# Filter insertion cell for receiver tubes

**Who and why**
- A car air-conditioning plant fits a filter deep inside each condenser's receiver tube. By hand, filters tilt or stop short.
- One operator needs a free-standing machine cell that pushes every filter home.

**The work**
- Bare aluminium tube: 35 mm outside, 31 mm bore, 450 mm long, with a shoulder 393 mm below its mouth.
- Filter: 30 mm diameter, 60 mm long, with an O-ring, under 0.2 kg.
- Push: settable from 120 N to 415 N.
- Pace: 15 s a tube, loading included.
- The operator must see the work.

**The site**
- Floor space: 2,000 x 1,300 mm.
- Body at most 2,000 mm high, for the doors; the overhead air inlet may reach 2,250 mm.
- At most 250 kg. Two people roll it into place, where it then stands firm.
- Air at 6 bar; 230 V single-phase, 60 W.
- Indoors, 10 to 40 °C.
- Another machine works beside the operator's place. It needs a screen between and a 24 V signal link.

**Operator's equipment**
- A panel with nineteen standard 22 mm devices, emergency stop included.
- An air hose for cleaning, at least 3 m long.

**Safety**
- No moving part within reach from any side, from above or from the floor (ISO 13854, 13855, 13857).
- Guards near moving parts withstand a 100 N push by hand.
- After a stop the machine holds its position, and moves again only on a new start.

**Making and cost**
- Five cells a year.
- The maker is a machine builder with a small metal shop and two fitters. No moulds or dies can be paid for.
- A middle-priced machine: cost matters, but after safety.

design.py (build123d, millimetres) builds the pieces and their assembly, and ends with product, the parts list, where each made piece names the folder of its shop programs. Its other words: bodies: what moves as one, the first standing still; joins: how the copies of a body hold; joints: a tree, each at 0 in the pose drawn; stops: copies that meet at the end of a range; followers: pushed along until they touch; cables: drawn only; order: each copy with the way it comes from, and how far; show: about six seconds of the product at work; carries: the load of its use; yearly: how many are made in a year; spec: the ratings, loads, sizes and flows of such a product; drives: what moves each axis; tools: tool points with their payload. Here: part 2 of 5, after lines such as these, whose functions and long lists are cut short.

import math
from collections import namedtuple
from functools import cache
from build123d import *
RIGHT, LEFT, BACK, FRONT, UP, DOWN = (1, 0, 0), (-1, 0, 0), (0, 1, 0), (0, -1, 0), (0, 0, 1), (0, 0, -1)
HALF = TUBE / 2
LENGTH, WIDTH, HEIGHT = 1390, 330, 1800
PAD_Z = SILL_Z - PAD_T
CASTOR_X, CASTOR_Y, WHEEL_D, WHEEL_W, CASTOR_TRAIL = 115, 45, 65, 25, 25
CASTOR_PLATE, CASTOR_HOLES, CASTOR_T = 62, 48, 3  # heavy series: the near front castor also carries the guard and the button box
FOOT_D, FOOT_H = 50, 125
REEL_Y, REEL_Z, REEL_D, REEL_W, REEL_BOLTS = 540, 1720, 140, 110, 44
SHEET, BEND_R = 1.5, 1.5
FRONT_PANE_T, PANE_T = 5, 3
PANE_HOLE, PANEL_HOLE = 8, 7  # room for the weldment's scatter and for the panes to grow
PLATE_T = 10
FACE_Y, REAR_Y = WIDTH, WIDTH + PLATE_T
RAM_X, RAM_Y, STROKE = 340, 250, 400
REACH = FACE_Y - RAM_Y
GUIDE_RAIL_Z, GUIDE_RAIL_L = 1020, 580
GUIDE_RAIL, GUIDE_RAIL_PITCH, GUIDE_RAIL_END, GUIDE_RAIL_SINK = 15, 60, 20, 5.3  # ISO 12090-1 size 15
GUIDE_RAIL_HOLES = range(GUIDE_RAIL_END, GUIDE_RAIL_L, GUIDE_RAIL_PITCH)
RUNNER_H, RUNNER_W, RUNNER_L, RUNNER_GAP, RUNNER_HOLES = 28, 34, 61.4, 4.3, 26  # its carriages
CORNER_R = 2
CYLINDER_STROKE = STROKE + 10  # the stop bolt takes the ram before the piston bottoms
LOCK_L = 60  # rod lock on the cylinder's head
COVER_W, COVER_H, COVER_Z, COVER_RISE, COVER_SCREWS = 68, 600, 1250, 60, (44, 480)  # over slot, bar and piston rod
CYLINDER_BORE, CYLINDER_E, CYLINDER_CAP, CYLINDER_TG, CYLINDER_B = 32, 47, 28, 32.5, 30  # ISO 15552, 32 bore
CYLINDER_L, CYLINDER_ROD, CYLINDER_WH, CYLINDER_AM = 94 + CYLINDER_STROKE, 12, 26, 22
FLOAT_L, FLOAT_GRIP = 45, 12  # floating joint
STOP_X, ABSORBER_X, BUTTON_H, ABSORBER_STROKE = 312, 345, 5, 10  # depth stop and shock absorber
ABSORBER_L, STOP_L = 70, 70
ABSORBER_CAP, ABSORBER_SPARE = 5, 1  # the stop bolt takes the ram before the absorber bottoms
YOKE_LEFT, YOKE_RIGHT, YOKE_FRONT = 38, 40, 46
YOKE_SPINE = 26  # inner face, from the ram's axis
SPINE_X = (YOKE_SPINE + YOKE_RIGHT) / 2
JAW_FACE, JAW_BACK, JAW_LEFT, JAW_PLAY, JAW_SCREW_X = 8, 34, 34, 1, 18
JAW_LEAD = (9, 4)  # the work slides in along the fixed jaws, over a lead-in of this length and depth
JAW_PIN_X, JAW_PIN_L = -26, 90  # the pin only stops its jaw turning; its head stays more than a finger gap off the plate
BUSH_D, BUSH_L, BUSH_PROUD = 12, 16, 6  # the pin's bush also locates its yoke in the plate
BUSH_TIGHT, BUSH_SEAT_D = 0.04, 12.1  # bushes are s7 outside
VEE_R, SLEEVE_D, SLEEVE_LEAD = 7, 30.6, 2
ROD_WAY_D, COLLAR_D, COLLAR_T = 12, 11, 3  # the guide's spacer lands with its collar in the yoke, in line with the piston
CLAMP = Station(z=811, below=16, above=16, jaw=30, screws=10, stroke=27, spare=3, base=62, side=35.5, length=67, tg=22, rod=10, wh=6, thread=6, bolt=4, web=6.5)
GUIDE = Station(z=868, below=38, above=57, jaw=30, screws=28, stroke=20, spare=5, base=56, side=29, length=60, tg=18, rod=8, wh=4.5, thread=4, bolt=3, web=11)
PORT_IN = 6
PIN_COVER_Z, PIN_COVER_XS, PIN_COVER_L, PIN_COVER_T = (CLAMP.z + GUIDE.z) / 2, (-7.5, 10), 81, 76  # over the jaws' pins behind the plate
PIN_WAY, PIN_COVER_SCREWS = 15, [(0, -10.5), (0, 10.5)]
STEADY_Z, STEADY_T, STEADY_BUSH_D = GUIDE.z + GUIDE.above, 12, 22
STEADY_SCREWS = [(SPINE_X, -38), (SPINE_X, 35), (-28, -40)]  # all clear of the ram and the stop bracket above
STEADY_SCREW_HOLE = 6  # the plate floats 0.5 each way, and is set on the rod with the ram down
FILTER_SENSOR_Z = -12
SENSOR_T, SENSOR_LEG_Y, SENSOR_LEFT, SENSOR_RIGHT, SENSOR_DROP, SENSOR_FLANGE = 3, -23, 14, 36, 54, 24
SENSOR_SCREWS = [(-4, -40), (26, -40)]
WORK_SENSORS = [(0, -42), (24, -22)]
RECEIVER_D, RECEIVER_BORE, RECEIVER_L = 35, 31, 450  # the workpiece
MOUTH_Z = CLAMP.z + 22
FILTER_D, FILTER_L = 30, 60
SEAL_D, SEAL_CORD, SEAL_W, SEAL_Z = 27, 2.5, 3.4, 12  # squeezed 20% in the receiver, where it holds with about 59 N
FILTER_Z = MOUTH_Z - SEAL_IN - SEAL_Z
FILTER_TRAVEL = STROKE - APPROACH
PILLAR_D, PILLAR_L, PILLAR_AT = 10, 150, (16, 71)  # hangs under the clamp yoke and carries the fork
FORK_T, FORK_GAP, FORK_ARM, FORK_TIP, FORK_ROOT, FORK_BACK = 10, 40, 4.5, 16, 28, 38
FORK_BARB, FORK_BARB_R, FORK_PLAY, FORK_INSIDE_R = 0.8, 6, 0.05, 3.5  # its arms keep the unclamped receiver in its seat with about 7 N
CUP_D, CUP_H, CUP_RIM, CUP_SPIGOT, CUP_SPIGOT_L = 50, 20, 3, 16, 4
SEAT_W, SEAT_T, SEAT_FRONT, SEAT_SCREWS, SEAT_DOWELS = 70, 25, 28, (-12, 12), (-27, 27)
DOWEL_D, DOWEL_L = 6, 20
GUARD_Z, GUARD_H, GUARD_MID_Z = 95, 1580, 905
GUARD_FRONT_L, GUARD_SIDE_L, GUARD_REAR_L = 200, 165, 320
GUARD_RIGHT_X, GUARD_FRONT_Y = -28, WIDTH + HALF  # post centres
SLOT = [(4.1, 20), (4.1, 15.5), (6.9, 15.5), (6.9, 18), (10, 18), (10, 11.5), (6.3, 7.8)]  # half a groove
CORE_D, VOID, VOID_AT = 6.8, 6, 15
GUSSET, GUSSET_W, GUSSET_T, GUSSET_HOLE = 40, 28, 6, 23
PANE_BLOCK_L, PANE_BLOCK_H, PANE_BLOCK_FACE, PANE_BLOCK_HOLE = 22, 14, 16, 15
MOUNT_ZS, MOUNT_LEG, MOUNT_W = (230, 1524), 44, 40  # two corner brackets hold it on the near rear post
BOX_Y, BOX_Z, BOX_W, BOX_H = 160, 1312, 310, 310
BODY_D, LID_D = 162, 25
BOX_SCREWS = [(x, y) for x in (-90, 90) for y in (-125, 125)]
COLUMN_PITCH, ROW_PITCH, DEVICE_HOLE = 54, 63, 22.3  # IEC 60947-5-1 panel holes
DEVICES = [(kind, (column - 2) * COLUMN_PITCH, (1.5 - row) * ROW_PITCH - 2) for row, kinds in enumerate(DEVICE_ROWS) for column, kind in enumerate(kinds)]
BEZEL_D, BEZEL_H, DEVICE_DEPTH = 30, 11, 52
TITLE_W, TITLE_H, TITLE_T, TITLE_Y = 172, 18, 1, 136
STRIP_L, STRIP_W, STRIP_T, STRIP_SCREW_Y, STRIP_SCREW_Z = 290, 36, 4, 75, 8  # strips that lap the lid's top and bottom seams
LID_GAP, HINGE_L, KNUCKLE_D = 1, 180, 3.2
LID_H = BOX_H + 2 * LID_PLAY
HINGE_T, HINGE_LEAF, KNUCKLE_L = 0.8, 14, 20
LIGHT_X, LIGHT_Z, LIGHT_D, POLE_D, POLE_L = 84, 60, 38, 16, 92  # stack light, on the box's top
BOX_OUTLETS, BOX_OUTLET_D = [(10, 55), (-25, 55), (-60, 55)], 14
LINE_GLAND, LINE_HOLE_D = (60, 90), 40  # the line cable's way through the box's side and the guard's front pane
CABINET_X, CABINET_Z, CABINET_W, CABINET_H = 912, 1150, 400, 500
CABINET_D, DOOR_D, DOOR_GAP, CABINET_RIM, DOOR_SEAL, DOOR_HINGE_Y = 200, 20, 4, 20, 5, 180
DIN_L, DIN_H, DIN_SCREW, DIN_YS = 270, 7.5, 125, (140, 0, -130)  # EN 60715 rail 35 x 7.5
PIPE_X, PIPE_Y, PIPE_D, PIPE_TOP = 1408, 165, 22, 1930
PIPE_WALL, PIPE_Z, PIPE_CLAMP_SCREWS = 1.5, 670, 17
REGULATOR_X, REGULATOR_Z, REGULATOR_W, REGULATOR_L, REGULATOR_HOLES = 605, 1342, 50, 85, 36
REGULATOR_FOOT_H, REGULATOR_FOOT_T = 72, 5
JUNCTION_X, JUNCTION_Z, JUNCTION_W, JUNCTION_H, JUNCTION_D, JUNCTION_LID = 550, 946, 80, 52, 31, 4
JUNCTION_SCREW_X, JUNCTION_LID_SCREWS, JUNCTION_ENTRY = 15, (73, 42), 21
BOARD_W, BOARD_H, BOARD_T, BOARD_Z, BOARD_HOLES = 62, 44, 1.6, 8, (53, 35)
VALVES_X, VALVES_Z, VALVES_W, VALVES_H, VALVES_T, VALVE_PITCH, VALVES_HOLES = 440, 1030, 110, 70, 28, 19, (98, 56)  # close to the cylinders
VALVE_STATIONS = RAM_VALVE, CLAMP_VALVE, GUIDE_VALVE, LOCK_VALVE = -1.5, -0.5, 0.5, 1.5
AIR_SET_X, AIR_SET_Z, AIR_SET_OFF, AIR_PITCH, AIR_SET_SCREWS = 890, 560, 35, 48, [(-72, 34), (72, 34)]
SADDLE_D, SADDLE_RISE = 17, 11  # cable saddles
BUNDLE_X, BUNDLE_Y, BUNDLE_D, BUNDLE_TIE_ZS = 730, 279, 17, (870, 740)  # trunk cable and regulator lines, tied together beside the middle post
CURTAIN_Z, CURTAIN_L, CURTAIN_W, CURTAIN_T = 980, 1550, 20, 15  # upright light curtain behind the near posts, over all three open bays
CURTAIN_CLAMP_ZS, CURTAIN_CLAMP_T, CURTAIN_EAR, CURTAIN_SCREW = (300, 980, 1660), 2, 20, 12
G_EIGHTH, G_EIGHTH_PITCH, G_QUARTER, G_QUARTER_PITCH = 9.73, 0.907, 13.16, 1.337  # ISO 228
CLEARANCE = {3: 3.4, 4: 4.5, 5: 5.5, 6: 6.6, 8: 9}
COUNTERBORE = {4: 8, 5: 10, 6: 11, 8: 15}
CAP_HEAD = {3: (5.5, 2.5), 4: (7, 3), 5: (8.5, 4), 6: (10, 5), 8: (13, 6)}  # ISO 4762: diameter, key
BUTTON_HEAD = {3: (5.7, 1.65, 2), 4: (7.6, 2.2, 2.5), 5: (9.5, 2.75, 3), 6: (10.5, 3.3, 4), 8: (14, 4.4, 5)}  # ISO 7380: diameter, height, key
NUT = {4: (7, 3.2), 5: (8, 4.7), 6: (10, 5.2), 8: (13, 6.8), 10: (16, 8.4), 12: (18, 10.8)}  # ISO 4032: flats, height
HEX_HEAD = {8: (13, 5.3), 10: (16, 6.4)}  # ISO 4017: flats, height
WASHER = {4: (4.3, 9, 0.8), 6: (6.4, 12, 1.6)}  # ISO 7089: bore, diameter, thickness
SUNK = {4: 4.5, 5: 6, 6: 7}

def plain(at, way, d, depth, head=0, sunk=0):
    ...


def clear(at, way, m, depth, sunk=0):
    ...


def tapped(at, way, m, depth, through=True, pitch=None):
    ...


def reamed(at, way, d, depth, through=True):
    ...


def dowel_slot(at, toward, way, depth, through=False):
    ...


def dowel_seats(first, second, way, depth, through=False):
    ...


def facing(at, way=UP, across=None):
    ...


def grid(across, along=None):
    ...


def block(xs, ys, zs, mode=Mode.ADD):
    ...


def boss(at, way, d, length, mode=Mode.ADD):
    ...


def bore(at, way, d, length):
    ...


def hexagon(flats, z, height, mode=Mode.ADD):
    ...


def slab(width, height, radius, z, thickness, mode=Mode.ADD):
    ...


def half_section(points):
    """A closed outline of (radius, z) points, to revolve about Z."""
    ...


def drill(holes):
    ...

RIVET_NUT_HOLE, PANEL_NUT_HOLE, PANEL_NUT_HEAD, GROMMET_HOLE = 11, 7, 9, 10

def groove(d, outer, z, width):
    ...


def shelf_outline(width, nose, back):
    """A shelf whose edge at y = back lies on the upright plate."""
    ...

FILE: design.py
# ---------------------------------------------------------------- clamp, filter guide and seat

def yoke_holes(station):
    base = REACH - station.base
    rod_way = plain((0, REACH, 0), FRONT, ROD_WAY_D, base)
    if station is GUIDE:  # its step stops the spacer's collar
        rod_way = plain((0, REACH, 0), FRONT, station.rod + 0.5, base, ROD_WAY_D, station.wh + COLLAR_T + station.stroke - PLATE_T)
    return [rod_way, reamed((JAW_PIN_X, REACH, 0), FRONT, BUSH_D, base),
            plain((0, -YOKE_FRONT, 0), BACK, 13, YOKE_FRONT - JAW_BACK),  # way in for the moving jaw's screw
            dowel_slot((SPINE_X, REACH, 0), (JAW_PIN_X, REACH, 0), FRONT, DOWEL_L / 2 + 1),
            *[tapped((SPINE_X, REACH, side * station.screws), FRONT, 6, 12, False) for side in (-1, 1)],
            *[clear((side * JAW_SCREW_X, -YOKE_FRONT, 0), BACK, 5, YOKE_FRONT - JAW_BACK, SUNK[5]) for side in (-1, 1)]]


CLAMP_YOKE_HOLES = yoke_holes(CLAMP) + [tapped((x, y, -CLAMP.below), UP, 4, 6.5, False) for x, y in SENSOR_SCREWS] + [tapped((*PILLAR_AT, -CLAMP.below), UP, 6, 12, False)]
GUIDE_YOKE_HOLES = [*yoke_holes(GUIDE), *[tapped((x, y, GUIDE.above), DOWN, 5, 12, False) for x, y in STEADY_SCREWS],
                    tapped((YOKE_RIGHT, 0, FILTER_SENSOR_Z), LEFT, 8, YOKE_RIGHT - YOKE_SPINE, pitch=1)]


def yoke_outline(station):
    with BuildSketch(Plane.YZ.offset(-YOKE_LEFT)) as outline:
        with Locations((-YOKE_FRONT, -station.below)):
            Rectangle(YOKE_FRONT + REACH, station.below + station.above, align=Align.MIN)
    return outline.sketch


def yoke(station, holes):
    with BuildPart() as body:
        extrude(yoke_outline(station), YOKE_LEFT + YOKE_RIGHT)
        block((-YOKE_LEFT, YOKE_SPINE), (-JAW_BACK, station.base), (-station.below, station.above), Mode.SUBTRACT)
        drill(holes)
    return body.part


def make_clamp_yoke():
    return yoke(CLAMP, CLAMP_YOKE_HOLES)


def make_guide_yoke():
    return yoke(GUIDE, GUIDE_YOKE_HOLES)


def jaw_seat(station):
    return (RECEIVER_D if station is CLAMP else SLEEVE_D) / 2


def jaw_outline(station, side):
    """A jaw shut on the work, which stands at the origin. side: -1 the fixed one, open toward the operator, 1 the moving one."""
    right, r = YOKE_SPINE - JAW_PLAY * (side > 0), jaw_seat(station)
    with BuildSketch() as outline:
        with Locations(((right - JAW_LEFT) / 2, side * (JAW_FACE + JAW_BACK) / 2)):
            Rectangle(right + JAW_LEFT, JAW_BACK - JAW_FACE)
        if station is CLAMP and side > 0:
            RectangleRounded(RECEIVER_D, RECEIVER_D, VEE_R, rotation=45, mode=Mode.SUBTRACT)
        else:
            Circle(r, mode=Mode.SUBTRACT)
        if side < 0:
            Polygon((0, 0), (-JAW_LEFT, 0), (-JAW_LEFT, -r - JAW_LEAD[1]), (JAW_LEAD[0] - JAW_LEFT, -r), (0, -r), align=None, mode=Mode.SUBTRACT)
    return outline.sketch


def jaw_holes(station, side):
    depth = JAW_BACK - JAW_FACE
    if side < 0:
        return [tapped((-JAW_SCREW_X, -JAW_BACK, 0), BACK, 5, JAW_BACK - jaw_seat(station)), tapped((JAW_SCREW_X, -JAW_BACK, 0), BACK, 5, 12, False)]
    return [clear((0, JAW_BACK, 0), FRONT, station.thread, depth), tapped((JAW_PIN_X, JAW_BACK, 0), FRONT, 6, 14, False)]


def jaw_recess(station):
    """Takes the screw head and washer that hold a moving jaw on its piston rod."""
    return plain((0, JAW_FACE, 0), BACK, WASHER[station.thread][1] + 1, JAW_BACK - JAW_FACE - station.web)


def jaw(station, side):
    with BuildPart() as body:
        extrude(jaw_outline(station, side), station.jaw / 2, both=True)
        if station is GUIDE:  # lead-in for the pusher
            with Locations((0, 0, station.jaw / 2)):
                Cone(SLEEVE_D / 2, SLEEVE_D / 2 + SLEEVE_LEAD, SLEEVE_LEAD / math.tan(math.radians(30)), align=(Align.CENTER, Align.CENTER, Align.MAX), mode=Mode.SUBTRACT)
        drill(jaw_holes(station, side))
        if side > 0:
            drill([jaw_recess(station)])
    return body.part


def make_fixed_jaw():
    return jaw(CLAMP, -1)


def make_moving_jaw():
    return jaw(CLAMP, 1)


def make_fixed_sleeve_half():
    return jaw(GUIDE, -1)


def make_moving_sleeve_half():
    return jaw(GUIDE, 1)


def spacer_length(station):
    return REAR_Y - station.wh - RAM_Y - JAW_BACK - station.stroke


def spacer(station):
    with BuildPart() as sleeve:
        boss((0, 0, 0), UP, station.rod, spacer_length(station))
        if station is GUIDE:
            boss((0, 0, 0), UP, COLLAR_D, COLLAR_T)
        bore((0, 0, 0), UP, CLEARANCE[station.thread], spacer_length(station))
    return sleeve.part


def make_clamp_spacer():
    return spacer(CLAMP)


def make_guide_spacer():
    return spacer(GUIDE)


PIN_COVER_HOLES = [clear((x, y, PIN_COVER_T), DOWN, 4, PIN_COVER_T, SUNK[4]) for x, y in PIN_COVER_SCREWS]


def make_pin_cover():
    """The sides of the jaws' cylinders close its two grooves."""
    with BuildPart() as cover:
        block(PIN_COVER_XS, (-PIN_COVER_L / 2, PIN_COVER_L / 2), (0, PIN_COVER_T))
        for s in (CLAMP, GUIDE):
            y, pin_end = s.z - PIN_COVER_Z, RAM_Y + JAW_BACK + s.stroke + JAW_PIN_L + 5.5 - REAR_Y
            block((PIN_COVER_XS[0], PIN_WAY / 2), (y - PIN_WAY / 2, y + PIN_WAY / 2), (0, pin_end + 2), Mode.SUBTRACT)
        drill(PIN_COVER_HOLES)
    return cover.part


STEADY_HOLES = [reamed((0, 0, STEADY_T), DOWN, STEADY_BUSH_D, STEADY_T), *[plain((x, y, STEADY_T), DOWN, STEADY_SCREW_HOLE, STEADY_T, COUNTERBORE[5], SUNK[5]) for x, y in STEADY_SCREWS]]


def steady_plate_outline():
    with BuildSketch() as outline:
        with Locations((-YOKE_LEFT, -YOKE_FRONT - 2)):
            RectangleRounded(YOKE_LEFT + YOKE_RIGHT + 2, YOKE_FRONT + REACH + 1, CORNER_R, align=Align.MIN)
    return outline.sketch


def make_steady_plate():
    with BuildPart() as plate:
        extrude(steady_plate_outline(), STEADY_T)
        drill(STEADY_HOLES)
    return plate.part


SEAT_HOLES = [tapped((0, 0, 0), DOWN, 6, 17, False)._replace(head=CUP_SPIGOT, sunk=CUP_SPIGOT_L + 1),
              *[tapped((x, REACH, -SEAT_T / 2), FRONT, 8, 17, False) for x in SEAT_SCREWS],
              *dowel_seats(*[(x, REACH, -SEAT_T / 2) for x in SEAT_DOWELS], FRONT, DOWEL_L / 2 + 1)]


def nest_bracket_outline():
    return shelf_outline(SEAT_W, SEAT_FRONT, REACH)


def make_nest_bracket():
    with BuildPart() as bracket:
        extrude(nest_bracket_outline(), -SEAT_T)
        drill(SEAT_HOLES)
    return bracket.part


CUP_BORE, CUP_PLAY = RECEIVER_D + 0.2, 0.1
CUP_HOLES = [clear((0, 0, CUP_H - CUP_RIM), DOWN, 6, CUP_H - CUP_RIM + CUP_SPIGOT_L, SUNK[6])]


def make_nest_cup():
    with BuildPart() as cup:
        Cylinder(CUP_D / 2, CUP_H, align=(Align.CENTER, Align.CENTER, Align.MIN))
        boss((0, 0, 0), DOWN, CUP_SPIGOT - CUP_PLAY, CUP_SPIGOT_L)
        chamfer(cup.edges().sort_by(Axis.Z)[0], 0.5)
        bore((0, 0, CUP_H), DOWN, CUP_BORE, CUP_RIM)
        chamfer(cup.edges().group_by(Axis.Z)[-1], 1)
        drill(CUP_HOLES)
    return cup.part


FORK_HOLES = [clear((*PILLAR_AT, FORK_T), DOWN, 6, FORK_T)]


def receiver_fork_outline():
    """Two spring arms round the receiver, which stands at the origin; the heel lies against the upright plate."""
    inner, outer, heel_x, heel_y = FORK_GAP / 2, FORK_GAP / 2 + FORK_ARM, PILLAR_AT[0] - PILLAR_D, PILLAR_AT[1] - PILLAR_D
    barb_y = RECEIVER_D / 2 - FORK_BARB + FORK_BARB_R
    barb_x = -math.sqrt((RECEIVER_D / 2 + FORK_PLAY + FORK_BARB_R) ** 2 - barb_y ** 2)
    barb_w = math.sqrt(FORK_BARB_R ** 2 - (barb_y - inner) ** 2)
    hollows = [(FORK_ROOT, outer), (FORK_ROOT, heel_y), *[(x, side * inner) for x in (FORK_ROOT, barb_x - barb_w, barb_x + barb_w) for side in (-1, 1)]]
    with BuildSketch() as outline:
        with Locations((barb_x, -barb_y), (barb_x, barb_y)):
            Circle(FORK_BARB_R)
        Rectangle(FORK_GAP, 2 * outer - FORK_ARM, mode=Mode.INTERSECT)
        Polygon((-FORK_TIP, -outer), (FORK_BACK, -outer), (FORK_BACK, REACH - FORK_PLAY), (heel_x, REACH - FORK_PLAY), (heel_x, heel_y), (FORK_ROOT, heel_y), (FORK_ROOT, outer),
                (-FORK_TIP, outer), (-FORK_TIP, inner), (FORK_ROOT, inner), (FORK_ROOT, -inner), (-FORK_TIP, -inner), align=None)
        fillet([outline.vertices().sort_by_distance(corner)[0] for corner in hollows], FORK_INSIDE_R)
    return outline.sketch


def make_receiver_fork():
    with BuildPart() as fork:
        extrude(receiver_fork_outline(), FORK_T)
        drill(FORK_HOLES)
    return fork.part


def angle_section(thickness, foot, leg, angle):
    """A bent strip in XZ: the foot lies on z = 0 and ends at x = 0, where a bend of radius `thickness` lifts the leg."""
    outer = 2 * thickness
    with BuildSketch(Plane.XZ) as section:
        with Locations((0, outer)):
            Circle(outer)
            Circle(thickness, mode=Mode.SUBTRACT)
        rays = [(3 * outer * math.sin(math.radians(a)), outer - 3 * outer * math.cos(math.radians(a))) for a in (0, angle / 2, angle)]
        Polygon((0, outer), *rays, align=None, mode=Mode.INTERSECT)
        Rectangle(foot, thickness, align=(Align.MAX, Align.MIN))
        with Locations(Pos(0, outer) * Rot(0, 0, angle) * Pos(0, -outer)):
            Rectangle(leg, thickness, align=Align.MIN)
    return section.sketch


SENSOR_BEND_Y = SENSOR_LEG_Y - 2 * SENSOR_T
SENSOR_FOOT_HOLES = [clear((y - SENSOR_BEND_Y, x, 0), UP, 4, SENSOR_T) for x, y in SENSOR_SCREWS]
SENSOR_LEG_HOLES = [tapped((2 * SENSOR_T, x, -z), LEFT, 8, SENSOR_T, pitch=1) for x, z in WORK_SENSORS]


def make_sensor_bracket():
    with BuildPart() as bracket:
        section = angle_section(SENSOR_T, SENSOR_FLANGE - 2 * SENSOR_T, SENSOR_DROP - 2 * SENSOR_T, 90)
        extrude(section, SENSOR_LEFT, dir=FRONT)
        extrude(section, SENSOR_RIGHT, dir=BACK)
        drill(SENSOR_FOOT_HOLES + SENSOR_LEG_HOLES)
    return bracket.part


# ---------------------------------------------------------------- guard

def extrusion_outline():
    side = [(HALF - 1.5, HALF), *SLOT, *[(-x, y) for x, y in reversed(SLOT)], (1.5 - HALF, HALF)]
    return [(x * c - y * s, x * s + y * c) for c, s in ((1, 0), (0, 1), (-1, 0), (0, -1)) for x, y in side]


def extrusion(length):
    with BuildPart() as member:
        with BuildSketch():
            Polygon(*extrusion_outline(), align=None)
            Circle(CORE_D / 2, mode=Mode.SUBTRACT)
            with GridLocations(2 * VOID_AT, 2 * VOID_AT, 2, 2):
                Rectangle(VOID, VOID, mode=Mode.SUBTRACT)
        extrude(amount=length)
    return member.part


@cache
def make_guard_post():
    return extrusion(GUARD_H)


@cache
def make_guard_front_bar():
    return extrusion(GUARD_FRONT_L)


@cache
def make_guard_side_bar():
    return extrusion(GUARD_SIDE_L)


@cache
def make_guard_rear_bar():
    return extrusion(GUARD_REAR_L)


# ---------------------------------------------------------------- button box and drive cover

Tray = namedtuple("Tray", "width height depth holes flanges", defaults=((RIGHT, BACK, LEFT, FRONT),))
CORNER_GAP = 0.2  # the corners are TIG welded shut and dressed before coating; the beads aren't drawn


def in_floor(d, points):
    return [plain((x, y, 0), UP, d, SHEET) for x, y in points]


LID_HOLES = [clear((end * STRIP_SCREW_Y, side * LID_H / 2, LID_D - STRIP_SCREW_Z), (0, -side, 0), 5, SHEET) for side in (-1, 1) for end in (-1, 1)]
HINGE_HOLES = [clear((BOX_W / 2, end * STRIP_SCREW_Y, BODY_D - LID_GAP / 2 - STRIP_SCREW_Z), LEFT, 5, SHEET) for end in (-1, 1)]
BUTTON_BOX = Tray(BOX_W, BOX_H, BODY_D - LID_GAP, [
    *in_floor(7.5, BOX_SCREWS), *in_floor(CLEARANCE[5], [(0, -DIN_SCREW), (0, DIN_SCREW)]), *HINGE_HOLES,
    *[plain((x, -BOX_H / 2, z), BACK, BOX_OUTLET_D, SHEET) for x, z in BOX_OUTLETS],
    plain((LIGHT_X, BOX_H / 2, LIGHT_Z), FRONT, POLE_D + 0.3, SHEET), plain((-BOX_W / 2, *LINE_GLAND), RIGHT, 25.3, SHEET)])
BUTTON_LID = Tray(BOX_W, LID_H, LID_D, [*in_floor(DEVICE_HOLE, [(-x, y) for _, x, y in DEVICES]), *in_floor(CLEARANCE[4], [(0, TITLE_Y)]), *LID_HOLES])
DRIVE_COVER = Tray(COVER_W, COVER_H, COVER_RISE, in_floor(PANEL_HOLE, grid(*COVER_SCREWS)), (RIGHT, BACK, LEFT))  # the cylinder's bracket shuts its lower end


def tray(sizes):
    """A floor with its flanges folded up."""
    bend = BEND_R + SHEET
    with BuildPart() as body:
        Box(sizes.width - 2 * bend, sizes.height - 2 * bend, SHEET, align=(Align.CENTER, Align.CENTER, Align.MIN))
        for out in sizes.flanges:
            across, along = (sizes.width, sizes.height) if out[0] else (sizes.height, sizes.width)
            section = Plane(origin=Vector(out) * (across / 2 - bend) + Vector(0, 0, bend), x_dir=out, z_dir=Vector(out).cross(Vector(UP)))
            with BuildSketch(section):
                Circle(bend)
                Circle(BEND_R, mode=Mode.SUBTRACT)
                Rectangle(bend, bend, align=(Align.MIN, Align.MAX), mode=Mode.INTERSECT)
            extrude(amount=along / 2 - bend, both=True)
            with BuildSketch(section):
                with Locations((BEND_R, 0)):
                    Rectangle(SHEET, sizes.depth - bend, align=Align.MIN)
            extrude(amount=along / 2 - SHEET - CORNER_GAP, both=True)
        drill(sizes.holes)
    return body.part


def make_button_box():
    return tray(BUTTON_BOX)


def make_button_lid():
    return tray(BUTTON_LID)


def make_drive_cover():
    return tray(DRIVE_COVER)


STRIP_HOLES = [tapped((STRIP_SCREW_Z, end * STRIP_SCREW_Y, STRIP_T), DOWN, 4, STRIP_T) for end in (-1, 1)]


@cache
def make_lid_strip():
    with BuildPart() as strip:
        with BuildSketch():
            RectangleRounded(STRIP_W, STRIP_L, CORNER_R)
        extrude(amount=STRIP_T)
        drill(STRIP_HOLES)
    return strip.part


TITLE_HOLES = [clear((0, 0, 0), UP, 4, TITLE_T)]


def make_title_plate():
    with BuildPart() as plate:
        with BuildSketch():
            RectangleRounded(TITLE_W, TITLE_H, 1)
        extrude(amount=TITLE_T)
        drill(TITLE_HOLES)
    return plate.part


# ---------------------------------------------------------------- bought: fasteners

def shank(d, length):
    tip = min(0.12 * d, 0.6)
    return [(0, -length), (d / 2 - tip, -length), (d / 2, tip - length), (d / 2, 0)]


@cache
def make_cap_screw(m, length):
    head, key = CAP_HEAD[m]
    with BuildPart() as screw:
        revolve(half_section([*shank(m, length), (head / 2, 0), (head / 2, 0.9 * m), (0.45 * head, m), (0, m)]), Axis.Z)
        hexagon(key, m, -0.55 * m, Mode.SUBTRACT)
    return screw.part


@cache
def make_button_screw(m, length, flange=0):
    head, height, key = BUTTON_HEAD[m]
    rim = [(flange / 2, 0), (flange / 2, 0.3 * height), (0.47 * head, 0.3 * height)] if flange else [(head / 2, 0), (head / 2, 0.15 * height)]
    with BuildPart() as screw:
        with BuildSketch(Plane.XZ):
            with BuildLine():
                Polyline((0.25 * head, height), (0, height), *shank(m, length), *rim)
                RadiusArc(rim[-1], (0.25 * head, height), -0.7 * head)
            make_face()
        revolve(axis=Axis.Z)
        hexagon(key, height, -0.6 * height, Mode.SUBTRACT)
    return screw.part


@cache
def make_hexagon_bolt(m, length):
    with BuildPart() as bolt:
        revolve(half_section([*shank(m, length), (0, 0)]), Axis.Z)
        hexagon(HEX_HEAD[m][0], 0, HEX_HEAD[m][1])
    return bolt.part


def make_set_screw(m, length):
    with BuildPart() as screw:
        revolve(half_section([*shank(m, length), (0, 0)]), Axis.Z)
        hexagon(m / 2, 0, -m / 2, Mode.SUBTRACT)
    return screw.part


@cache
def make_nut(m, flats=None, height=None):
    with BuildPart() as nut:
        with BuildSketch():
            RegularPolygon((flats or NUT[m][0]) / 2, 6, major_radius=False)
            Circle(m / 2, mode=Mode.SUBTRACT)
        extrude(amount=height or NUT[m][1])
    return nut.part


def turned(points):
    with BuildPart() as body:
        revolve(half_section(points), Axis.Z)
    return body.part


@cache
def make_dowel():
    r = DOWEL_D / 2
    return turned([(0, 0), (r - 0.6, 0), (r, 0.6), (r, DOWEL_L - 0.6), (r - 0.6, DOWEL_L), (0, DOWEL_L)])


@cache
def make_rivet_nut():
    """M8 flat head, at its length as set."""
    return turned([(4.5, 1.5), (8, 1.5), (8, 0), (RIVET_NUT_HOLE / 2, 0), (RIVET_NUT_HOLE / 2, -12), (4, -12), (4, -4), (4.5, -4)])


@cache
def make_panel_nut():
    """M5 countersunk rivet nut, at its length as set."""
    r, head = PANEL_NUT_HOLE / 2, PANEL_NUT_HEAD / 2
    return turned([(2.8, 0), (head, 0), (r, r - head), (r, -9.5), (2.5, -9.5), (2.5, -4), (2.8, -4)])


def make_washer(m):
    hole, d, thickness = WASHER[m]
    return turned([(hole / 2, 0), (d / 2, 0), (d / 2, thickness), (hole / 2, thickness)])


def make_o_ring(inner, cord):
    with BuildPart() as ring:
        Torus((inner + cord) / 2, cord / 2)
    return ring.part


@cache
def make_slot_nut(m):
    with BuildPart() as nut:
        with BuildSketch(Plane.YZ):
            Polygon((0, -6.4), (4.35, -6.4), (6.75, -4), (6.75, 0), (3.9, 0), (3.9, 1.2), (0, 1.2), align=None)
            mirror(about=Plane.YZ)
        extrude(amount=11, both=True)
        bore((0, 0, 1.2), DOWN, m, 7.6)
    return nut.part


def corner_bracket(leg, width, holes):
    """Die-cast, its legs along x and z."""
    with BuildPart() as gusset:
        with BuildSketch(Plane.XZ):
            Polygon((0, 0), (leg, 0), (leg, GUSSET_T), (GUSSET_T, leg), (0, leg), align=None)
        extrude(amount=width / 2, both=True)
        block((GUSSET_T, leg), (3 - width / 2, width / 2 - 3), (GUSSET_T, leg), Mode.SUBTRACT)
        drill(holes)
    return gusset.part


@cache
def make_gusset():
    return corner_bracket(GUSSET, GUSSET_W, [clear((GUSSET_HOLE, 0, 0), UP, 8, GUSSET_T), clear((0, 0, GUSSET_HOLE), RIGHT, 8, GUSSET_T)])


@cache
def make_guard_bracket():
    """The recess in the leg on the frame takes a rivet nut's head."""
    return corner_bracket(MOUNT_LEG, MOUNT_W, [clear((-GUARD_RIGHT_X, 0, 0), UP, 8, GUSSET_T), plain((0, 0, HALF), RIGHT, CLEARANCE[8], GUSSET_T, 17, 1.5)])


@cache
def make_pane_block():
    with BuildPart() as body:
        block((-PANE_BLOCK_L, 0), (-PANE_BLOCK_FACE, 8), (-PANE_BLOCK_H / 2, PANE_BLOCK_H / 2))
        with Locations(facing((-PANE_BLOCK_L, 0, 0), LEFT)):
            CounterBoreHole(CLEARANCE[5] / 2, COUNTERBORE[5] / 2, PANE_BLOCK_L - GUSSET_T)
        bore((-PANE_BLOCK_HOLE, -PANE_BLOCK_FACE, 0), BACK, 5, PANE_BLOCK_FACE)
    return body.part


HINGE_NUT_H = 3


def make_lid_hinge():
    """A piano hinge along y: its leaves lie inside the box's wall and its knuckles stand out through the seam, shut."""
    pin_x = KNUCKLE_D / 2 + 0.1
    with BuildPart() as hinge:
        block((-SHEET - HINGE_T, -SHEET), (-HINGE_L / 2, HINGE_L / 2), (-HINGE_LEAF, HINGE_LEAF))
        for y in range(-HINGE_L // 2, HINGE_L // 2, KNUCKLE_L):
            block((-SHEET, pin_x), (y + 0.3, y + KNUCKLE_L - 0.3), (-HINGE_T / 2, HINGE_T / 2))
            boss((pin_x, y + 0.3, 0), BACK, KNUCKLE_D, KNUCKLE_L - 0.6)
        for end in (-1, 1):  # clinch nuts
            boss((-SHEET, end * STRIP_SCREW_Y, -STRIP_SCREW_Z), LEFT, 8, HINGE_NUT_H)
            bore((-SHEET, end * STRIP_SCREW_Y, -STRIP_SCREW_Z), LEFT, 4, HINGE_NUT_H)
    return hinge.part


STANDOFF_STUD, STANDOFF_THREAD = 9, 14


@cache
def make_cover_standoff():
    with BuildPart() as standoff:
        hexagon(8, 0, COVER_RISE)
        boss((0, 0, 0), DOWN, 5, STANDOFF_STUD)
        bore((0, 0, COVER_RISE), DOWN, 5, STANDOFF_THREAD)
    return standoff.part


def make_fork_pillar():
    with BuildPart() as pillar:
        boss((0, 0, 0), UP, PILLAR_D, PILLAR_L)
        boss((0, 0, 0), DOWN, 6, STANDOFF_STUD)
        bore((0, 0, PILLAR_L), DOWN, 6, STANDOFF_THREAD)
        for side in (-1, 1):
            block((4 * side, 6 * side), (-5, 5), (PILLAR_L / 2 - 5, PILLAR_L / 2 + 5), Mode.SUBTRACT)  # spanner flats
    return pillar.part


# ---------------------------------------------------------------- bought: castors and feet

@cache
def make_castor_plate():
    with BuildPart() as plate:
        slab(CASTOR_PLATE, CASTOR_PLATE, 6, 0, -CASTOR_T)
        with GridLocations(CASTOR_HOLES, CASTOR_HOLES, 2, 2):
            Hole(3.4)
        boss((0, 0, 0), DOWN, 46, 10)
    return plate.part


AXLE_Z = WHEEL_D / 2 - PAD_Z


@cache
def make_castor_fork():
    inner = WHEEL_W / 2 + 2
    with BuildPart() as fork:
        with BuildSketch(Plane.XZ):
            Polygon((16, -12), (-24, -12), (-CASTOR_TRAIL - 9, AXLE_Z), (7 - CASTOR_TRAIL, AXLE_Z - 5), (16, -24), align=None)
            with Locations((-CASTOR_TRAIL, AXLE_Z)):
                Circle(9.5)
        extrude(amount=inner + CASTOR_T, both=True)
        block((-40, 20), (-inner, inner), (-15, -PAD_Z), Mode.SUBTRACT)
        boss((0, 0, -10), DOWN, 48, 5)
        boss((-CASTOR_TRAIL, -inner - 6, AXLE_Z), BACK, 7.9, 2 * inner + 12)
    return fork.part


@cache
def make_castor_wheel():
    with BuildPart() as wheel:
        Cylinder(WHEEL_D / 2, WHEEL_W)
        fillet(wheel.edges().filter_by(GeomType.CIRCLE), 4)
        for side in (-1, 1):
            bore((0, 0, side * WHEEL_W / 2), (0, 0, -side), WHEEL_D - 20, 5)
        Cylinder(9, WHEEL_W + 3.6)
        Hole(4)
    return wheel.part

@cache
def make_levelling_foot():
    with BuildPart() as foot:
        revolve(half_section([(0, 0), (FOOT_D / 2, 0), (FOOT_D / 2, 5), (16, 14), (6, 17), (6, FOOT_H), (0, FOOT_H)]), Axis.Z)
        hexagon(17, 16, 9)
    return foot.part


# ---------------------------------------------------------------- bought: drives and guides

def rail_section(play):
    wide, waist = GUIDE_RAIL / 2 + play, 5.5 + play
    with BuildSketch() as section:
        Polygon((0, 0), (0, -GUIDE_RAIL - play), (wide, -GUIDE_RAIL - play), (wide, -12), (waist, -10.2), (waist, -8.7), (wide, -6.8), (wide, 0), align=None)
        mirror(about=Plane.YZ)
    return section.sketch


def make_profile_rail():
    with BuildPart() as rail:
        extrude(rail_section(0), GUIDE_RAIL_L, dir=UP)
        with Locations(*[facing((0, -GUIDE_RAIL, z), FRONT) for z in GUIDE_RAIL_HOLES]):
            CounterBoreHole(CLEARANCE[4] / 2, 3.75, GUIDE_RAIL_SINK)
    return rail.part


@cache
def make_rail_carriage():
    with BuildPart() as runner:
        block((-RUNNER_W / 2, RUNNER_W / 2), (-RUNNER_GAP, -RUNNER_H), (-19.7, 19.7))
        block((0.5 - RUNNER_W / 2, RUNNER_W / 2 - 0.5), (-RUNNER_GAP, 1 - RUNNER_H), (-RUNNER_L / 2, RUNNER_L / 2))  # end caps
        extrude(rail_section(0.05), RUNNER_L, both=True, mode=Mode.SUBTRACT)
        boss((0, -22, RUNNER_L / 2), UP, 5, 5)  # grease nipple
        for x, z in grid(RUNNER_HOLES):
            bore((x, -RUNNER_H, z), BACK, 4, 5.5)
    return runner.part


CYLINDER_PORTS = (-CYLINDER_CAP / 2, CYLINDER_CAP / 2 - CYLINDER_L)
REED_W, REED_H, REED_L, REED_APART = 5.2, 4, 22, 7


def make_ram_cylinder():
    with BuildPart() as body:
        for z in (-CYLINDER_CAP, -CYLINDER_L):
            slab(CYLINDER_E, CYLINDER_E, 4.7, z, CYLINDER_CAP)
        with BuildSketch(Plane.XY.offset(-CYLINDER_CAP)):
            RectangleRounded(CYLINDER_E - 3, CYLINDER_E - 3, 5.6)
            with PolarLocations(CYLINDER_E / 2 - 1.5, 4):
                Rectangle(2 * REED_H, REED_W, mode=Mode.SUBTRACT)  # sensor slots
        extrude(amount=2 * CYLINDER_CAP - CYLINDER_L)
        boss((0, 0, 0), UP, CYLINDER_B - 0.1, 18)
        boss((0, 0, -CYLINDER_L), DOWN, CYLINDER_B - 0.1, 4)
        bore((0, 0, -CYLINDER_CAP), DOWN, CYLINDER_BORE, CYLINDER_L - 2 * CYLINDER_CAP)
        bore((0, 0, -CYLINDER_CAP), UP, CYLINDER_ROD + 0.2, 2 * CYLINDER_CAP)
        for x, y in grid(CYLINDER_TG):
            bore((x, y, 0), DOWN, 6, 16)
            bore((x, y, -CYLINDER_L), UP, 6, 16)
        for z in CYLINDER_PORTS:
            bore((0, -CYLINDER_E / 2, z), BACK, G_EIGHTH, 10)
            bore((0, -CYLINDER_E / 2, z), BACK, 4, 14)
            bore((0, -11.5, z), UP if z < -CYLINDER_CAP else DOWN, 3, CYLINDER_CAP)  # air way into the barrel
    return body.part


LOCK_PORT = (0, -CYLINDER_E / 2, -LOCK_L / 2)
ROD_END = LOCK_L + CYLINDER_WH


def make_rod_lock():
    """Springs clamp the piston rod both ways, and air at the port frees it. Its face is that of the cylinder, ISO 15552."""
    with BuildPart() as lock:
        slab(CYLINDER_E, CYLINDER_E, 4.7, 0, -LOCK_L)
        boss((0, 0, 0), UP, CYLINDER_B - 0.1, 18)
        bore((0, 0, -LOCK_L), UP, CYLINDER_B, 19)
        Hole(CYLINDER_ROD / 2 + 0.1)
        for x, y in grid(CYLINDER_TG):
            bore((x, y, 0), DOWN, 6, 16)
        bore(LOCK_PORT, BACK, 5, 4.5)
    return lock.part


def make_ram_piston_rod():
    """Drawn right in."""
    floor = CYLINDER_CAP - CYLINDER_L + 1
    with BuildPart() as rod:
        boss((0, 0, floor), UP, CYLINDER_BORE - 0.2, CYLINDER_L - 2 * CYLINDER_CAP - CYLINDER_STROKE - 1)
        boss((0, 0, floor), UP, CYLINDER_ROD, ROD_END - floor)
        for side in (-1, 1):
            block((5 * side, 7 * side), (-6, 6), (ROD_END - 7, ROD_END), Mode.SUBTRACT)  # spanner flats
        boss((0, 0, ROD_END), UP, 10, CYLINDER_AM)
    return rod.part


def make_floating_joint():
    with BuildPart() as joint:
        boss((0, 0, 14), DOWN, 10, 30)
        hexagon(17, 0, -6)
        boss((0, 0, -10), DOWN, 26, 23)
        hexagon(17, -FLOAT_L, 12)
        bore((0, 0, -FLOAT_L), UP, 10, FLOAT_GRIP + 3)
    return joint.part


def make_rest_button():
    with BuildPart() as button:
        hexagon(13, 0, -BUTTON_H)
        boss((0, 0, 0), UP, 6, 9)
    return button.part


def make_absorber_body():
    return turned([(0, -ABSORBER_L), (6, -ABSORBER_L), (6, 0), (1.8, 0), (1.8, -20 - ABSORBER_STROKE), (0, -20 - ABSORBER_STROKE)])


def make_absorber_plunger():
    return turned([(0, -19), (1.75, -19), (1.75, ABSORBER_STROKE + 1), (5, ABSORBER_STROKE + 1), (5, ABSORBER_STROKE + ABSORBER_CAP), (0, ABSORBER_STROKE + ABSORBER_CAP)])


def make_compact_cylinder(station):
    """The front face lies on z = 0, the rod comes out at +z and the ports face -y."""
    with BuildPart() as body:
        slab(station.side - 0.6, station.side - 0.6, 3, 0, -station.length)
        for z in (-2 * PORT_IN, -station.length):
            slab(station.side, station.side, 3, z, 2 * PORT_IN)
        for side, y in grid(2, REED_APART):
            block((side * (station.side / 2 - REED_H), side * station.side), (y - REED_W / 2, y + REED_W / 2), (0, -station.length), Mode.SUBTRACT)  # sensor slots
        with GridLocations(station.tg, station.tg, 2, 2):
            Hole(station.bolt / 2 + 0.15)
        for z in (-PORT_IN, PORT_IN - station.length):
            bore((0, -station.side / 2, z), BACK, 5, 4.5)
        bore((0, 0, 0), DOWN, station.rod + 0.1, station.length - 2 * PORT_IN)
    return body.part


def make_compact_rod(station):
    with BuildPart() as rod:
        boss((0, 0, station.wh), DOWN, station.rod, station.wh + station.length - 2 * PORT_IN)
        for side in (-1, 1):
            block((side * (station.rod - 1) / 2, side * station.rod), (-5, 5), (1, station.wh), Mode.SUBTRACT)  # spanner flats
        bore((0, 0, station.wh), DOWN, station.thread, 10)
    return rod.part


@cache
def make_shoulder_screw():
    with BuildPart() as screw:
        revolve(half_section([*shank(6, 11), (3.97, 0), (3.97, JAW_PIN_L), (6.5, JAW_PIN_L), (6.5, JAW_PIN_L + 5.5), (0, JAW_PIN_L + 5.5)]), Axis.Z)
        hexagon(4, JAW_PIN_L + 5.5, -3.3, Mode.SUBTRACT)
    return screw.part


@cache
def make_pin_bush():
    r = (BUSH_D + BUSH_TIGHT) / 2
    return turned([(4, 0), (r - 0.4, 0), (r, 0.4), (r, BUSH_L - 0.4), (r - 0.4, BUSH_L), (4, BUSH_L)])


def make_steady_bush():
    r = (STEADY_BUSH_D + BUSH_TIGHT) / 2
    return turned([(8, -STEADY_T), (r - 0.4, -STEADY_T), (r, 0.4 - STEADY_T), (r, 0), (14, 0), (14, 3), (8.5, 3), (8, 2.5)])


def make_receiver():
    with BuildPart() as receiver:
        r, inner = RECEIVER_D / 2, RECEIVER_BORE / 2
        seat = FILTER_Z - FILTER_TRAVEL - MOUTH_Z + RECEIVER_L
        revolve(half_section([(0, 0), (r, 0), (r, RECEIVER_L), (inner + 1, RECEIVER_L), (inner, RECEIVER_L - 3), (inner, seat), (inner - 2, seat), (inner, seat - 3), (inner, 3), (0, 3)]), Axis.Z)
        for z in (28, 130):  # outlet and inlet
            bore((0, 0, z), RIGHT, 8, RECEIVER_D)
        block((r - 1, 32), (-1.5, 1.5), (RECEIVER_L - 78, RECEIVER_L - 58))  # mounting lug
    return receiver.part


def make_filter():
    with BuildPart() as basket:
        r = FILTER_D / 2
        revolve(half_section([(0, 0), (r, 0), (r, FILTER_L), (r - 3.5, FILTER_L), (r - 4, FILTER_L - 1), (r - 4, 3), (0, 3)]), Axis.Z)
        groove(SEAL_D, FILTER_D, SEAL_Z - SEAL_W / 2, SEAL_W)
        with Locations((0, 0, 26), (0, 0, 47)):
            with PolarLocations(r, 4):
                Box(5, 14, 16, mode=Mode.SUBTRACT)  # mesh windows
    return basket.part


# ---------------------------------------------------------------- bought: air

ELBOW_H, ELBOW_OUT, SMALL_ELBOW_OUT = 12, 20, 16


@cache
def make_elbow(thread, needle=False):
    """A push-in elbow whose tube leaves along +x; with a needle it is a speed controller."""
    body, reach, tube, stud = (13, ELBOW_OUT, 6, 4.8) if thread > 5 else (9, SMALL_ELBOW_OUT, 4, 3.5)
    with BuildPart() as elbow:
        boss((0, 0, 0), DOWN, thread, stud)
        hexagon(body, 0, 4)
        boss((0, 0, 4), UP, body - 0.5, ELBOW_H + 3)
        boss((0, 0, ELBOW_H), RIGHT, tube + 4, reach)
        bore((reach, 0, ELBOW_H), LEFT, tube, 8)
        bore((0, 0, -stud), UP, tube - 2, stud + ELBOW_H + 2)
        bore((0, 0, ELBOW_H), RIGHT, tube - 2.5, reach)
        if needle:
            hexagon(body - 4, ELBOW_H + 7, 2.5)
            boss((0, 0, ELBOW_H + 7), UP, 3, 6)
            boss((0, 0, ELBOW_H + 12), UP, body - 3, 4)
    return elbow.part


REGULATOR_PORTS, REGULATOR_PLUG = [(8, 12), (-9, 30)], (-12, -REGULATOR_W / 2, 38)


def make_regulator():
    with BuildPart() as body:
        slab(REGULATOR_W, REGULATOR_W, 5, 0, REGULATOR_L)
        slab(REGULATOR_W, REGULATOR_FOOT_H, 5, 0, REGULATOR_FOOT_T)
        with Locations((0, 0, REGULATOR_L)):
            with GridLocations(REGULATOR_HOLES, REGULATOR_HOLES, 2, 2):
                CounterBoreHole(CLEARANCE[4] / 2, 4, 13)
            Hole(16, 2)  # round end cover
            with PolarLocations(REGULATOR_W / 2, 4):
                Box(5, 6, REGULATOR_L, mode=Mode.SUBTRACT)
        boss(REGULATOR_PLUG, FRONT, 10, 12)  # keyed M8 plug
        bore(REGULATOR_PLUG, FRONT, 4, 12)
        for y, z in REGULATOR_PORTS:
            bore((-REGULATOR_W / 2, y, z), RIGHT, G_EIGHTH, 7)
    return body.part


VALVE_PORT_ZS, VALVES_RAM_SUPPLY, VALVES_SUPPLY, VALVES_PLUG = (7, 20), (-22, 7), (0, 7), (22, 7)
VALVE_H, VALVE_HOLES = 25, [(-5, -16), (5, 16)]
VALVE_SCREWS = [(k * VALVE_PITCH + x, y) for k in VALVE_STATIONS for x, y in VALVE_HOLES]


def make_manifold():
    with BuildPart() as base:
        slab(VALVES_W, VALVES_H, 2, 0, VALVES_T)
        with Locations((0, 0, VALVES_T)):
            with GridLocations(*VALVES_HOLES, 2, 2):
                CounterBoreHole(CLEARANCE[4] / 2, 4, VALVES_T - 12)
        for k in VALVE_STATIONS:
            for z in VALVE_PORT_ZS[k == LOCK_VALVE:]:
                boss((k * VALVE_PITCH, -VALVES_H / 2, z), FRONT, 11, 6)
                bore((k * VALVE_PITCH, -VALVES_H / 2, z), FRONT, 6 if k == RAM_VALVE else 4, 6)
        for (y, z), d in ((VALVES_RAM_SUPPLY, 6), (VALVES_SUPPLY, 8), (VALVES_PLUG, 6)):
            boss((-VALVES_W / 2, y, z), LEFT, 13, 10)
            bore((-VALVES_W / 2, y, z), LEFT, d, 10)
        for y in (-14, 14):
            boss((VALVES_W / 2, y, 14), RIGHT, 12, 24)  # silencers
        for x, y in VALVE_SCREWS:
            bore((x, y, VALVES_T), DOWN, 3, 7)
    return base.part


@cache
def make_solenoid_valve(coils):
    with BuildPart() as valve:
        slab(18, 56, 1, 0, VALVE_H)
        for side in (1, -1)[:coils]:
            block((-8, 8), (0, 55 * side), (2, 23))
            boss((0, 38 * side, 23), UP, 5, 2)  # manual override
        with Locations(*VALVE_HOLES):
            Hole(CLEARANCE[3] / 2)
    return valve.part


AIR_NECK_D, AIR_NECK_L = 28, 8  # bowls and bonnets screw in
AIR_SOCKETS = [(-AIR_PITCH, -1), (-2 * AIR_PITCH, 1), (-AIR_PITCH, 1)]


def make_air_set():
    """From -x: shut-off, filter-regulator, branch to the reel, soft-start and dump valve, pressure switch with the ram's branch."""
    with BuildPart() as unit:
        with Locations((0, 0, AIR_SET_OFF)):
            with GridLocations(AIR_PITCH, 1, 5, 1):
                Box(40, 40, 40)
        chamfer(unit.edges().filter_by(Axis.Y), 3)
        boss((-2.5 * AIR_PITCH - 8, 0, AIR_SET_OFF), RIGHT, 18, 5 * AIR_PITCH + 16)
        for x, y in AIR_SET_SCREWS:
            block((x - 4, x + 4), (-18, 18), (0, AIR_SET_OFF + 18))
            block((x - 9, x + 9), (-20, y + 9), (0, 4))
            bore((x, y, 0), UP, CLEARANCE[6], 4)
        for side in (-1, 1):
            bore((side * (2.5 * AIR_PITCH + 8), 0, AIR_SET_OFF), (-side, 0, 0), 8, 10)
        boss((-AIR_PITCH, 0, AIR_SET_OFF + 20), UP, 36, 14)  # gauge
        for x, tube in ((0, 8), (2 * AIR_PITCH, 6)):
            boss((x, 20, AIR_SET_OFF), BACK, 14, 10)
            bore((x, 20, AIR_SET_OFF), BACK, tube, 10)
        for x in (-2 * AIR_PITCH, AIR_PITCH):
            boss((x, -20, AIR_SET_OFF), FRONT, 14, 32)  # silencers
        for x, side in AIR_SOCKETS:
            bore((x, side * 20, AIR_SET_OFF), (0, -side, 0), AIR_NECK_D, AIR_NECK_L + 1)
    return unit.part


@cache
def make_air_bowl():
    return turned([(12, -AIR_NECK_L), (AIR_NECK_D / 2, -AIR_NECK_L), (AIR_NECK_D / 2, 0), (17, 0), (17, 58), (10, 70), (4, 70), (4, 80), (0, 80),
                   (0, 67), (9, 67), (15, 57), (15, 5), (12, 2)])


@cache
def make_air_knob(height):
    with BuildPart() as knob:
        revolve(half_section([(0, -AIR_NECK_L), (AIR_NECK_D / 2, -AIR_NECK_L), (AIR_NECK_D / 2, 0), (17, 0), (17, height / 3), (15, height / 3), (14, height), (0, height)]), Axis.Z)
        with Locations((0, 0, height)):
            with PolarLocations(15, 8):
                Box(4, 3, height, mode=Mode.SUBTRACT)
    return knob.part


@cache
def make_air_module():
    """The dump valve's coil, and the head of the pressure switch."""
    with BuildPart() as module:
        slab(30, 30, 2, 0, 30)
        boss((0, 15, 15), BACK, 10, 8)
        bore((0, 15, 15), BACK, 4, 8)
    return module.part


@cache
def make_pipe_clamp():
    """One half of a two-piece pipe clamp."""
    with BuildPart() as half:
        block((-25, 25), (-12, 12), (0.5, PIPE_X - LENGTH - PANE_T))
        bore((0, -12, 0), BACK, PIPE_D, 24)
        with GridLocations(2 * PIPE_CLAMP_SCREWS, 1, 2, 1):
            Hole(3)
    return half.part


FITTING_H = 10


@cache
def make_pipe_fitting():
    return turned([(PIPE_D / 2, -16), (13.5, -16), (13.5, FITTING_H), (G_QUARTER / 2, FITTING_H), (G_QUARTER / 2, 0), (PIPE_D / 2, 0)])


COUPLER_L, COUPLER_OUTLET, HOSE_D, HOSE_WAY = 76, 60, 10, (0, -1, 1)


def make_air_coupler():
    with BuildPart() as coupler:
        revolve(half_section([(4, -9), (G_QUARTER / 2, -9), (G_QUARTER / 2, 0), (15, 0), (15, 24), (14, 25), (15, 26), (15, COUPLER_L - 10), (8, COUPLER_L),
                              (0, COUPLER_L), (0, COUPLER_OUTLET), (4, COUPLER_OUTLET)]), Axis.Z)
        bore((0, 0, COUPLER_OUTLET), HOSE_WAY, HOSE_D, 30)
    return coupler.part


def make_push_in_fitting():
    with BuildPart() as fitting:
        hexagon(17, 0, 7)
        boss((0, 0, -9), UP, G_QUARTER, 29)
        Hole(4)
    return fitting.part


def make_hose_plug():
    return turned([(HOSE_D / 2, 0), (10, 0), (10, 30), (6, 30), (6, 50), (3.5, 50), (3.5, 20), (HOSE_D / 2, 20)])


def make_reel_case():
    """The reel's axis is x."""
    drop = HEIGHT - REEL_Z
    with BuildPart() as case:
        boss((-REEL_W / 2, 0, 0), RIGHT, REEL_D, REEL_W)
        fillet(case.edges().filter_by(GeomType.CIRCLE), 5)
        block((-REEL_W / 2 + 8, 10), (-REEL_D, REEL_D), (-REEL_D, 55), Mode.SUBTRACT)  # the hose shows in this opening
        bore((-REEL_W / 2, 0, 0), RIGHT, REEL_D - 14, REEL_W - 10)
        block((-REEL_W / 2, REEL_W / 2), (-34, 34), (drop - 14, drop))
        boss((REEL_W / 2, 0, 0), RIGHT, 16, 14)  # swivel inlet
        bore((REEL_W / 2 + 4, 0, 0), RIGHT, 8, 10)
        for side in (-1, 1):
            bore((0, side * REEL_BOLTS / 2, drop), DOWN, 8, 14)
    return case.part


def make_reel_drum():
    r = REEL_D / 2 - 7
    turns = [(r - 3 * (k % 2), 10 + 5 * k) for k in range(12)]
    return turned([(0, 0), (20, 0), (24, 4), (r - 8, 4), (r, 1), *turns, (r, 70), (r, REEL_W - 10), (0, REEL_W - 10)])


@cache
def make_p_clip(d, reach, rise):
    """A loop along y round a hose of diameter d, `reach` beside its screw and `rise` above its seat."""
    with BuildPart() as clip:
        block((-7, reach), (-6, 6), (0, 3))
        boss((reach, -6, rise), BACK, 2 * rise, 12)
        bore((reach, -6, rise), BACK, d, 12)
        bore((0, 0, 0), UP, CLEARANCE[5], 3)
    return clip.part


# ---------------------------------------------------------------- bought: sensors and electrics

@cache
def make_cable_saddle():
    """The cables pass along y."""
    with BuildPart() as saddle:
        slab(25, 25, 2, 0, 2)
        boss((0, -4, SADDLE_RISE), BACK, SADDLE_D + 3, 8)
        bore((0, -4, SADDLE_RISE), BACK, SADDLE_D, 8)  # the tie is then drawn tight round its cables
    return saddle.part


@cache
def make_cable_tie():
    with BuildPart() as tie:
        Cylinder(BUNDLE_D / 2 + 1, 4)
        block((BUNDLE_D / 2, BUNDLE_D / 2 + 5), (-2.5, 2.5), (-3, 3))
        Hole(BUNDLE_D / 2)
    return tie.part


@cache
def make_curtain_bar():
    """Its window faces +y, and runs from end to end."""
    with BuildPart() as bar:
        slab(CURTAIN_L, CURTAIN_W, 1, 0, CURTAIN_T)
        block((2 - CURTAIN_L / 2, CURTAIN_L / 2 - 2), (CURTAIN_W / 2 - 1, CURTAIN_W / 2), (4, CURTAIN_T - 4), Mode.SUBTRACT)
    return bar.part


@cache
def make_curtain_clamp():
    """Its lips grip the bar's side; the slot in its ear lets the bar be lined up."""
    half, lip = CURTAIN_W / 2, CURTAIN_W / 2 + 1.5
    with BuildPart() as clamp:
        block((-15, 15), (-lip, CURTAIN_EAR + 7), (0, CURTAIN_CLAMP_T))
        for side in (-1, 1):
            block((-15, 15), (side * half, side * lip), (0, CURTAIN_CLAMP_T + 3.5))
        with BuildSketch():
            with Locations((0, CURTAIN_EAR)):
                SlotCenterToCenter(3, CLEARANCE[5], rotation=90)
        extrude(amount=CURTAIN_CLAMP_T, mode=Mode.SUBTRACT)
    return clamp.part


@cache
def make_reed_switch():
    """Lies in a cylinder's slot; its lead leaves along +z."""
    with BuildPart() as switch:
        Box(REED_L, REED_W, REED_H + 1, align=(Align.CENTER, Align.CENTER, Align.MIN))
        bore((8, 0, REED_H + 1), DOWN, 2.5, 1)  # clamping screw
    return switch.part


BARREL_SENSOR_L, BEAM_STUD = 36, 10


@cache
def make_barrel_sensor():
    return turned([(0, 0), (4, 0), (4, 22), (6, 22), (6, BARREL_SENSOR_L - 3), (3, BARREL_SENSOR_L), (0, BARREL_SENSOR_L)])


@cache
def make_beam_sensor():
    return turned([(0, -BEAM_STUD), (2.5, -BEAM_STUD), (2.5, 0), (6, 0), (6, 3), (2, 10), (0, 10)])


@cache
def make_grommet(hole, sheet):
    r = hole / 2
    return turned([(r - 2.5, 2), (r + 2, 2), (r + 2, 0), (r, 0), (r, -sheet), (r + 0.6, -sheet), (r, -sheet - 2), (r - 2.5, -sheet - 2)])


GLAND_L = 22


@cache
def make_gland(m, cable):
    with BuildPart() as gland:
        revolve(half_section([(0, -7), (m / 2, -7), (m / 2, 6), (m / 2 + 2.5, 6), (m / 2 + 2.5, GLAND_L - 5), (m / 2, GLAND_L), (0, GLAND_L)]), Axis.Z)
        hexagon(m + 4, 0, 3.5)
        Hole(cable / 2)  # its seal, with a hole for each lead, closes on them as the cap is tightened
    return gland.part


def make_junction_box():
    with BuildPart() as box:
        slab(JUNCTION_W, JUNCTION_H, 3, 0, JUNCTION_D)
        slab(JUNCTION_W - 14, JUNCTION_H - 5, 1, 2.5, JUNCTION_D, Mode.SUBTRACT)
        for x, y in grid(*BOARD_HOLES):
            boss((x, y, 0), UP, 6.5, BOARD_Z)
            bore((x, y, BOARD_Z), DOWN, 3, 7)
        for x, y in grid(*JUNCTION_LID_SCREWS):
            bore((x, y, JUNCTION_D), DOWN, 3, 8)
        for side in (-1, 1):
            bore((side * JUNCTION_SCREW_X, 0, 0), UP, CLEARANCE[4], 2.5)
            bore((side * JUNCTION_W / 2, 0, JUNCTION_ENTRY), (-side, 0, 0), 16, 7)
    return box.part


def make_junction_lid():
    with BuildPart() as lid:
        slab(JUNCTION_W, JUNCTION_H, 3, 0, JUNCTION_LID)
        slab(36, 16, 1, JUNCTION_LID, -0.5, Mode.SUBTRACT)  # label field
        with Locations((0, 0, JUNCTION_LID)):
            with GridLocations(*JUNCTION_LID_SCREWS, 2, 2):
                CounterBoreHole(CLEARANCE[3] / 2, 3, 2)
    return lid.part


def make_sensor_board():
    with BuildPart() as board:
        with BuildSketch():
            Rectangle(BOARD_W, BOARD_H)
            with GridLocations(*BOARD_HOLES, 2, 2):
                Circle(1.6, mode=Mode.SUBTRACT)
        extrude(amount=BOARD_T)
    return board.part


SOCKET_H, TRUNK_SOCKET_H = 8, 15


@cache
def make_board_socket(poles, height):
    """A keyed 2 mm header with its plug in it."""
    with BuildPart() as socket:
        block((-poles - 1, poles + 1), (-2.8, 1.7), (0, 6))
        block((-poles, poles), (-2.2, 1.2), (6, height))
    return socket.part


@cache
def make_bezel():
    r = BEZEL_D / 2
    return turned([(0, -14), (11, -14), (11, 0), (r, 0), (r, BEZEL_H - 2), (r - 1.5, BEZEL_H), (11.5, BEZEL_H), (11.5, 4), (0, 4)])


@cache
def make_device_cap(height, crown):
    with BuildPart() as cap:
        boss((0, 0, 4), UP, 22.8, height - 4)
        fillet(cap.edges().sort_by(Axis.Z)[-1], crown)
    return cap.part


@cache
def make_selector_knob():
    with BuildPart() as knob:
        boss((0, 0, 4), UP, 22.8, BEZEL_H - 2)
        slab(8, 26, 3, BEZEL_H + 1, 14)
    return knob.part


def make_stop_mushroom():
    with BuildPart() as head:
        boss((0, 0, 4), UP, 22.8, 18)
        boss((0, 0, 22), UP, 34, 11)
        fillet(head.edges().sort_by(Axis.Z)[-1], 6)
    return head.part


def make_buzzer():
    with BuildPart() as buzzer:
        revolve(half_section([(0, -14), (11, -14), (11, 0), (29, 0), (29, 6), (26, 10), (14, 10), (13, 18), (0, 18)]), Axis.Z)
        with Locations((0, 0, 10)):
            with PolarLocations(20, 6):
                Box(3, 11, 4, mode=Mode.SUBTRACT)  # sound slots
    return buzzer.part


@cache
def make_contact_block():
    """Ring nut and terminal block behind a panel device."""
    with BuildPart() as contacts:
        boss((0, 0, -SHEET), DOWN, 29, 14)
        slab(30, 40, 2, -15, 15 - DEVICE_DEPTH)
        bore((0, 0, -SHEET), DOWN, 22, 13)
        for y in (-13, 13):
            bore((0, y, -DEVICE_DEPTH), UP, 4, 3)  # terminals
    return contacts.part


def door_knuckles(wall_x, wall_z, offset):
    """One half of each of the cabinet's two hinges."""
    pin_x, pin_z = -CABINET_W / 2 - 5, CABINET_D - DOOR_D - DOOR_GAP / 2
    for y in (offset - DOOR_HINGE_Y, offset + DOOR_HINGE_Y):
        block((pin_x, wall_x), (y, y + 20), (pin_z, wall_z))
        boss((pin_x, y, pin_z), BACK, 8, 20)
